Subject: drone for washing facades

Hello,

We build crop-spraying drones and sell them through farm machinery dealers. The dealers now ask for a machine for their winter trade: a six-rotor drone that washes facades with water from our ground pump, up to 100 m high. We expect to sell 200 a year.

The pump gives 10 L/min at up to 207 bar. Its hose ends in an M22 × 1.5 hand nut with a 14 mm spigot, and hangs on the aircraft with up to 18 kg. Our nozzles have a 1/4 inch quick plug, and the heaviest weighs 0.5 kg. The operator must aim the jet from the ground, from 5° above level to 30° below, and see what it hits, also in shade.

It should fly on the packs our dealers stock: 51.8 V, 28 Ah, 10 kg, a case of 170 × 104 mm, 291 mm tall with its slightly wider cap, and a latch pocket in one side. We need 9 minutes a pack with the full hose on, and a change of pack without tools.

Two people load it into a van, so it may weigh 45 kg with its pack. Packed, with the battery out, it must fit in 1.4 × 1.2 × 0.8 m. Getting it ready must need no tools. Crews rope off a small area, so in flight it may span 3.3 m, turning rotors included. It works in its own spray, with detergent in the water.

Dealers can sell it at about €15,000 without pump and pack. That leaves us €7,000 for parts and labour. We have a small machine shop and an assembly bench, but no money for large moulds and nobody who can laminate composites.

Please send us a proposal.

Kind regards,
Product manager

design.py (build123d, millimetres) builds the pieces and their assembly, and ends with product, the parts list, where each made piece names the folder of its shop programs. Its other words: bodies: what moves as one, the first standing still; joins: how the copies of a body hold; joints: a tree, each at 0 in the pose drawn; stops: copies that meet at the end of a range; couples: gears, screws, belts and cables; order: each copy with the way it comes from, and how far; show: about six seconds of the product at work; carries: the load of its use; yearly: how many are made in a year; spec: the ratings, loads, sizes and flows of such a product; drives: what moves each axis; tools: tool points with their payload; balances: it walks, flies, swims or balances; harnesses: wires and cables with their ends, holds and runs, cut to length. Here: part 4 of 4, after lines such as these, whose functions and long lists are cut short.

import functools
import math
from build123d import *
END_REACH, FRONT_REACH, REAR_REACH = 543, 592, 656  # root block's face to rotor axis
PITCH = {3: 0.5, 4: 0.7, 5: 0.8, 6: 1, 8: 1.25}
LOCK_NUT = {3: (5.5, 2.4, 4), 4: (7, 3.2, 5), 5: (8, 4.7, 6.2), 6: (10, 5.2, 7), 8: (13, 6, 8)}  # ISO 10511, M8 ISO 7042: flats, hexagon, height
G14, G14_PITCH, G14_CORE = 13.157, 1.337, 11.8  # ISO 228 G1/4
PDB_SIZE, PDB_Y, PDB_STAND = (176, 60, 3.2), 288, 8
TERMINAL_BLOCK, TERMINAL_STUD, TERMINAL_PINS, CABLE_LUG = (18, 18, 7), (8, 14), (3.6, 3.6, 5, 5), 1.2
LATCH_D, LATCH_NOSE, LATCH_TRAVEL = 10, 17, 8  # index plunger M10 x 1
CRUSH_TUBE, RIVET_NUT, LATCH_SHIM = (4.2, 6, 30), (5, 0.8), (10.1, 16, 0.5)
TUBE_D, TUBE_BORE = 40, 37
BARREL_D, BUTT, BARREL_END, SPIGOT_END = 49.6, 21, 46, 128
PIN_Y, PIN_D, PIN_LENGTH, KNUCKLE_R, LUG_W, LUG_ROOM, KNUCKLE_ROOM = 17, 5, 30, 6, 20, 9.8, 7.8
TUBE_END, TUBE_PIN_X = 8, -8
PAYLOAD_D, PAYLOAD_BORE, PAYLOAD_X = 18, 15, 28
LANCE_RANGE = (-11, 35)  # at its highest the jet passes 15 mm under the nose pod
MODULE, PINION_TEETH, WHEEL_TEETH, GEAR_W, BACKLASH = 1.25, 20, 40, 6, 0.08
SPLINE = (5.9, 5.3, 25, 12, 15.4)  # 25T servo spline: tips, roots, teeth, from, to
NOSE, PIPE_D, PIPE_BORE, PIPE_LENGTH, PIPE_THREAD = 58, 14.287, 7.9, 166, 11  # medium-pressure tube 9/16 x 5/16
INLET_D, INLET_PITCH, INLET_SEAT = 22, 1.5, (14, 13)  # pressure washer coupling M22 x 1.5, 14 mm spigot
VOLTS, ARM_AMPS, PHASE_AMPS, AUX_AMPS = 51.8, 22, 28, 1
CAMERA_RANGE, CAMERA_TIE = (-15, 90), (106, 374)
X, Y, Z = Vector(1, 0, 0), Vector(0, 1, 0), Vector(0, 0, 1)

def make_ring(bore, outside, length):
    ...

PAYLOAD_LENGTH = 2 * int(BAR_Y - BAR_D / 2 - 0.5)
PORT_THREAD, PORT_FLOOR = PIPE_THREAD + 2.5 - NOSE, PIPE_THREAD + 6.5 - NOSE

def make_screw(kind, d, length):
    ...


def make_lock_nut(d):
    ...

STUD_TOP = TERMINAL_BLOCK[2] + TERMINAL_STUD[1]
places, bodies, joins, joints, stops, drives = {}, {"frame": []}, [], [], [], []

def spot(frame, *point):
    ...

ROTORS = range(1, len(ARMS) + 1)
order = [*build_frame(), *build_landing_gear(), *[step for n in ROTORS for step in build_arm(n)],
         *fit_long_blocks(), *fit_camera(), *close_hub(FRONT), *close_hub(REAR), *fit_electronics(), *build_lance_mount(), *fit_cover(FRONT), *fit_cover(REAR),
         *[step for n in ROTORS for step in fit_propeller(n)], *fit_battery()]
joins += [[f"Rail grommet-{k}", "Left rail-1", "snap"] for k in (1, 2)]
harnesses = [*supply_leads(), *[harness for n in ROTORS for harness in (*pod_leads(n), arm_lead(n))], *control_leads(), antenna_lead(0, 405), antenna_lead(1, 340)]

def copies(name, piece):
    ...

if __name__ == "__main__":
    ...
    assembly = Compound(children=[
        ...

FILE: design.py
        *copies("Cap screw M4x20", make_screw("Cap", 4, 20)),  # Cap screw M4x20
        *copies("Cap screw M4x40", make_screw("Cap", 4, 40)),  # Cap screw M4x40
        *copies("Cap screw M5x16", make_screw("Cap", 5, 16)),  # Cap screw M5x16

        *copies("Cap screw M6x8", make_screw("Cap", 6, 8)),  # Cap screw M6x8
        *copies("Lock nut M3", make_lock_nut(3)),  # Lock nut M3
        *copies("Lock nut M4", make_lock_nut(4)),  # Lock nut M4
        *copies("Lock nut M5", make_lock_nut(5)),  # Lock nut M5
        *copies("Lock nut M6", make_lock_nut(6)),  # Lock nut M6
        *copies("Washer M3", make_ring(3.2, 7, 0.5)),  # Washer M3
    ])


def made(material, finish, *names):
    return {name: {"folder": name.lower().replace(" ", "_"), "material": material, "finish": finish, **({"threads": THREADS[name]} if name in THREADS else {})} for name in names}


def unit(name, material, finish, grams, *threads):
    return {"bought": name, "material": material, "finish": finish, "grams": grams, **({"threads": threads} if threads else {})}


def thread(male, d, pitch, axis, start, end):
    return {"male": male, "d": d, "pitch": pitch, "from": axis * start, "to": axis * end}


def carbon_tube(d, bore, length):
    return unit(f"roll-wrapped carbon fibre tube {d} x {bore} x {length}, cut and drilled", "carbon fibre", CARBON, round(0.00155 * math.pi / 4 * (d * d - bore * bore) * length))


def spin(turns):
    return {f"rotor {n}": 360 * turns * (1 if n % 2 else -1) for n in ROTORS}


THREADS = {
    "Lance block": [thread(False, G14, G14_PITCH, Z, -NOSE, PORT_THREAD)],
    "Lance pipe": [thread(True, G14, G14_PITCH, Z, 0, PIPE_THREAD + 2), thread(True, G14, G14_PITCH, Z, PIPE_LENGTH, PIPE_LENGTH - PIPE_THREAD - 2)]}
ANODISED, CARBON = "#17181c anodised aluminium", "#1d1f26 plastic"
MOTOR = "frameless outrunner motor set 9616, 100 KV, 36 slots, 42 poles, 52 V 4500 W"
PACK = "smart lithium battery 14S 51.8 V 28 Ah with protection board, fuse and thermistor"
CAMERA = "camera with two lamps on a tilt servo, 12 V 5 W"
TILT_SERVO = "waterproof hobby servo standard 70 g, digital, steel gears, 270 deg, 7.4 V, 4.4 N m"
LATCH = "index plunger M10x1, pin 5, travel 8, with rest position"
WHIP_HOSE = "pressure washer whip hose DN6, 275 bar, crimped, with M22 x 1.5 union nut and male end"
NOZZLE = "pressure washer nozzle 0 deg, 1.1 mm, 1/4 inch quick plug, 275 bar"
STANDARDS = {"Cap screw": "ISO4762", "Button screw": "ISO7380", "Lock nut": "ISO10511", "Washer": "ISO7089"}

product = {
    "name": "Facade cleaning spray hexacopter",
    "yearly": 200,
    "pieces": {
        **made("ASA", "#f2d81c plastic", "Cover"),
        **made("aluminium 7075-T6", ANODISED, "Lower plate", "Upper plate"),
        **made("phenolic laminate", CARBON, "Servo cheek", "Feed cheek"),
        **made("aluminium 6061-T6", ANODISED, "Short root block", "Long root block", "Corner block", "Cover post", "Left rail", "Right rail", "Root fitting", "Arm fitting",
               "Lock sleeve", "Arm band", "Pod clamp", "Pod housing", "Motor base", "Motor bell", "Propeller hub", "Propeller bridge", "Leg socket", "Saddle", "Tilt wheel"),
        **made("aluminium 6061-T6", "aluminium", "Mount base", "Angle block", "Cheek spacer", "Stop pin"),
        **made("aluminium 6061-T6", "black paint", "Leg loop", "Crossbar"),
        **made("aluminium 5052-H32", ANODISED, "Cross member", "Cage side", "Cage tray"),
        **made("stainless steel 304", "stainless steel", "Motor shaft", "Swivel pin", "Lance pipe", "Feed pipe"),
        **made("brass C360", "brass", "Lance block", "Hose inlet", "Tilt pinion"),
        **made("PA6-GF30", "#6c7a96 plastic", "Blade CCW", "Blade CW"),
        **made("PA6-GF30", "black plastic", "Leg tee half", "Bar tee half"),
        **made("acetal (POM)", "black plastic", "Battery guide"),
        **made("PC", "clear #c8f4dc plastic", "Lamp lens"),
        **made("rubber EPDM", "black rubber", "Foot"),
        **made("FR4", "green", "Distribution board", "Lamp board"),
        "End arm tube": carbon_tube(TUBE_D, TUBE_BORE, END_REACH + TUBE_END - BARREL_END),
        "Front arm tube": carbon_tube(TUBE_D, TUBE_BORE, FRONT_REACH + TUBE_END - BARREL_END),
        "Rear arm tube": carbon_tube(TUBE_D, TUBE_BORE, REAR_REACH + TUBE_END - BARREL_END),
        "Payload tube": carbon_tube(PAYLOAD_D, PAYLOAD_BORE, PAYLOAD_LENGTH),
        "Stator": unit(MOTOR, "electrical steel", "steel", 275),
        "Winding": unit(MOTOR, "copper", "copper", 150),
        "Magnet ring": unit(MOTOR, "steel", "#1c1b1c paint", 155),
        "Speed controller": unit("potted field-oriented speed controller 14S 52 V 80 A, with 12 V lamp output", "FR4", "#1f4d2e plastic", 85),
        "Bearing outer ring": {"bought": "BEARING 6001"},
        "Bearing inner ring": {"bought": "BEARING 6001"},
        "Battery": unit(PACK, "aluminium", "#c9c7c0 paint", 9400),
        "Battery cap": unit(PACK, "PC-ABS V0", "#e9e8e4 plastic", 600),
        "Battery socket": unit("anti-spark power socket, 2 poles, 100 V 400 A", "PA6", "black plastic", 110),
        "Battery plug": unit("anti-spark power plug, 2 poles, 100 V 400 A", "PA6", "black plastic", 95),
        "Latch body": unit(LATCH, "stainless steel", "stainless steel", 10, thread(True, 10, 1, Z, -1, -LATCH_NOSE)),
        "Latch pin": unit(LATCH, "stainless steel", "black", 10),
        "Flight controller": unit("multirotor flight controller with gyros, accelerometers and barometer, 5 V 3 W", "aluminium", "dark grey paint", 90),
        "Power module": unit("power module, up to 100 V in; 5 V and 12 V out", "aluminium", "black paint", 45),
        "Servo regulator": unit("potted servo regulator, up to 100 V in; 7.4 V 8 A out, current limited, with signal pass-through", "aluminium", "black paint", 28),
        "Compass stand": unit("adhesive stand for a satellite antenna, 30 high", "PA6", "black plastic", 4),
        "Receiver": unit("2.4 GHz control, telemetry and video receiver, 12 V 3 W", "aluminium", "black paint", 45),
        "Satellite antenna": unit("satellite receiver with antenna and compass, 5 V", "ASA", "white plastic", 35),
        "Antenna": unit("2.4 GHz rod antenna with M6 stud and coaxial lead", "TPE", "black plastic", 12, thread(True, 6, 1, Z, 0, -4)),
        "Camera mount": unit(CAMERA, "PA6-GF30", "black plastic", 55),
        "Camera head": unit(CAMERA, "aluminium", "black plastic", 70),
        "Camera lamp": unit(CAMERA, "PC", "#f4eedc plastic", 2),
        "Servo case": unit(TILT_SERVO, "aluminium", "#1c6fb4 paint", 68),
        "Servo output": unit(TILT_SERVO, "steel", "steel", 1.5, thread(False, 3, 0.5, Z, SPLINE[4], SPLINE[4] - 7)),
        "Quick coupler": unit("ball-lock quick coupler 1/4 inch, G1/4 female, 275 bar", "brass", "brass", 75, thread(False, G14, G14_PITCH, Z, 0, 12)),
        "Nozzle": unit(NOZZLE, "stainless steel", "stainless steel", 18),
        "Nozzle cap": unit(NOZZLE, "PP", "#e0222a plastic", 5),
        "Whip union": unit(WHIP_HOSE, "brass", "brass", 75, thread(False, INLET_D, INLET_PITCH, Z, -12, 0)),
        "Whip hose": unit(WHIP_HOSE, "rubber NBR", "black rubber", 25),
        "Whip coupling": unit(WHIP_HOSE, "stainless steel", "blackened steel", 55, thread(True, INLET_D, INLET_PITCH, Z, 0, -15)),
        "Swivel seal": {"bought": "ORING 9x1.5", "material": "rubber NBR"},
        "Bonded seal": unit("bonded seal M6, stainless steel and NBR", "stainless steel", "stainless steel", 0.5),
        "Hose eye": unit("eye bolt M6 x 12, stainless", "stainless steel", "stainless steel", 22, thread(True, 6, 1, Z, 0, -12)),
        "Plate grommet": unit("rubber grommet for a 20 mm hole, 20 x 17, 3 mm panel", "rubber", "black rubber", 2),
        "Blind grommet": unit("blind rubber grommet for a 20 mm hole, 3 mm panel", "rubber", "black rubber", 3),
        "Rail grommet": unit("rubber grommet for a 16 mm hole, 16 x 13, 2 mm panel", "rubber", "black rubber", 1),
        "Hole plug": unit("push-in plug for an 8 mm hole", "PA6", "black plastic", 0.3),
        "Cover seal": unit("self-adhesive closed-cell EPDM foam tape 15 x 3, cut to length", "foam", "black rubber", 2),
        "Splash wall": unit("self-adhesive closed-cell EPDM foam tape 45 x 6, cut to length", "foam", "black rubber", 10),
        "Power terminal": unit("board terminal with M8 stud and 25 solder pins, tinned copper, 400 A", "copper", "tin", 27, thread(True, 8, PITCH[8], Z, TERMINAL_BLOCK[2], STUD_TOP)),
        "Terminal washer": unit("conical spring washer M8, DIN 6796, 2.6 high when free, pressed flat", "stainless spring steel 301", "stainless steel", 3),
        "Terminal nut": unit("all-metal lock nut M8, ISO 7042", "stainless steel", "stainless steel", 5, thread(False, 8, PITCH[8], Z, 0, LOCK_NUT[8][2])),
        "Terminal boot": unit("silicone boot for an M8 stud terminal and its lug", "silicone", "black rubber", 3),
        "Tie mount": unit("adhesive cable tie mount 19 x 19", "ABS", "black plastic", 0.7),
        "Standoff": unit("brass pillar M3 x 8, tapped through", "brass", "brass", 1.4, thread(False, 3, 0.5, Z, 0, PDB_STAND)),
        "Blade bolt": unit("shoulder screw 8 x 25, M6, ISO 7379, stainless, with locking patch", "stainless steel", "stainless steel", 17, thread(True, 6, 1, Z, -2.6, -11)),
        "Blade spring": unit("pair of stainless disc springs 16 x 8.2 x 0.4, DIN 2093 C", "stainless spring steel 301", "stainless steel", 0.9),
        "Sleeve ring": {"bought": "ORING 40x2.5", "material": "rubber EPDM"},
        "Phase bush": unit("flanged silicone cable bush for a 13.5 mm hole", "silicone", "black rubber", 0.6),
        "Crush tube": unit("plain distance sleeve, aluminium, 6 x 4.2 x 30", "aluminium", "aluminium", 1.2),
        "Rivet nut": unit("flat head rivet nut M3, stainless", "stainless steel", "stainless steel", 0.9, thread(False, 3, PITCH[3], Z, RIVET_NUT[1], -6.5)),
        "Latch shim": unit("shim ring 10 x 16 x 0.5, DIN 988", "stainless steel", "stainless steel", 0.5),
        "Saddle pad": unit("self-adhesive EPDM pad 12 x 12 x 1.5, 60 Shore", "rubber EPDM", "black rubber", 0.3),
        "Blade washer": unit("nylon washer 8.4 x 25 x 1.5", "PA6", "black plastic", 0.8),
        "Blade bush": unit("press-in sleeve, hard anodised aluminium, 22 x 8.2 x 13", "aluminium", "aluminium", 9),
        "Hinge pin": unit(f"coiled spring pin {PIN_D} x {PIN_LENGTH}, heavy duty, ISO 8748", "stainless steel 420", "stainless steel", 3.5),
        "Shear pin": unit("coiled spring pin 4 x 10, heavy duty, ISO 8748", "stainless spring steel 301", "stainless steel", 0.7),
        "Wave spring": unit("wave spring washer for a 28 mm bearing seat, 2.5 high when free, 120 N at 1", "stainless spring steel 301", "stainless steel", 0.5),
        **{name: {"bought": name.replace(kind, standard), "material": "stainless steel", "finish": "stainless steel"}
           for kind, standard in STANDARDS.items() for name in places if name.startswith(kind)},
    },
    "bodies": bodies,
    "joins": joins,
    "joints": joints,
    "stops": stops,
    "couples": [{"follows": "tilt servo", "drive": "lance tilt", "ratio": -WHEEL_TEETH / PINION_TEETH, "between": ["Tilt pinion-1", "Tilt wheel-1"]}],
    "drives": drives,
    "tools": [{"on": "Nozzle-1", "at": spot(places["Nozzle"][0], 0, 0, 17), "payload_kg": 0.5},  # a rotary or foam nozzle
              {"on": "Hose eye-1", "at": spot(places["Hose eye"][0], 0, 0, 22), "payload_kg": 18}],  # 100 m of filled hose
    "balances": True,
    "harnesses": harnesses,
    "order": order,
    "carries": [{"on": ["Hose eye-1"], "newtons": 180}],
    "show": [
        {"move": {**spin(3), "lance tilt": LANCE_RANGE[0], "camera tilt": CAMERA_RANGE[0]}, "light": True, "seconds": 1.5, "steady": True},
        {"move": {**spin(9), "lance tilt": LANCE_RANGE[1], "camera tilt": 45}, "seconds": 3, "steady": True},
        {"move": {**spin(12), "lance tilt": 0, "camera tilt": 0}, "seconds": 1.5, "steady": True}],
    "spec": {
        "grams": 37500,
        "volts": VOLTS, "watts": 6900, "run_hours": 0.15,
        "mates": [["Whip coupling-1", "M22x1.5"]],
        "loads": [{"on": "Nozzle-1", "newtons": 37, "way": Y}, {"on": "Propeller hub-3", "newtons": 215, "way": Z},
                  {"in": "Lance pipe-1", "bar": 207}, {"in": "Feed pipe-1", "bar": 207}],
        "flows": [{"of": "water", "bar": 207, "in": spot(places["Whip coupling"][0], 0, 0, -5), "out": spot(places["Nozzle"][0], 0, 0, 16), "bore": 1}]},
}
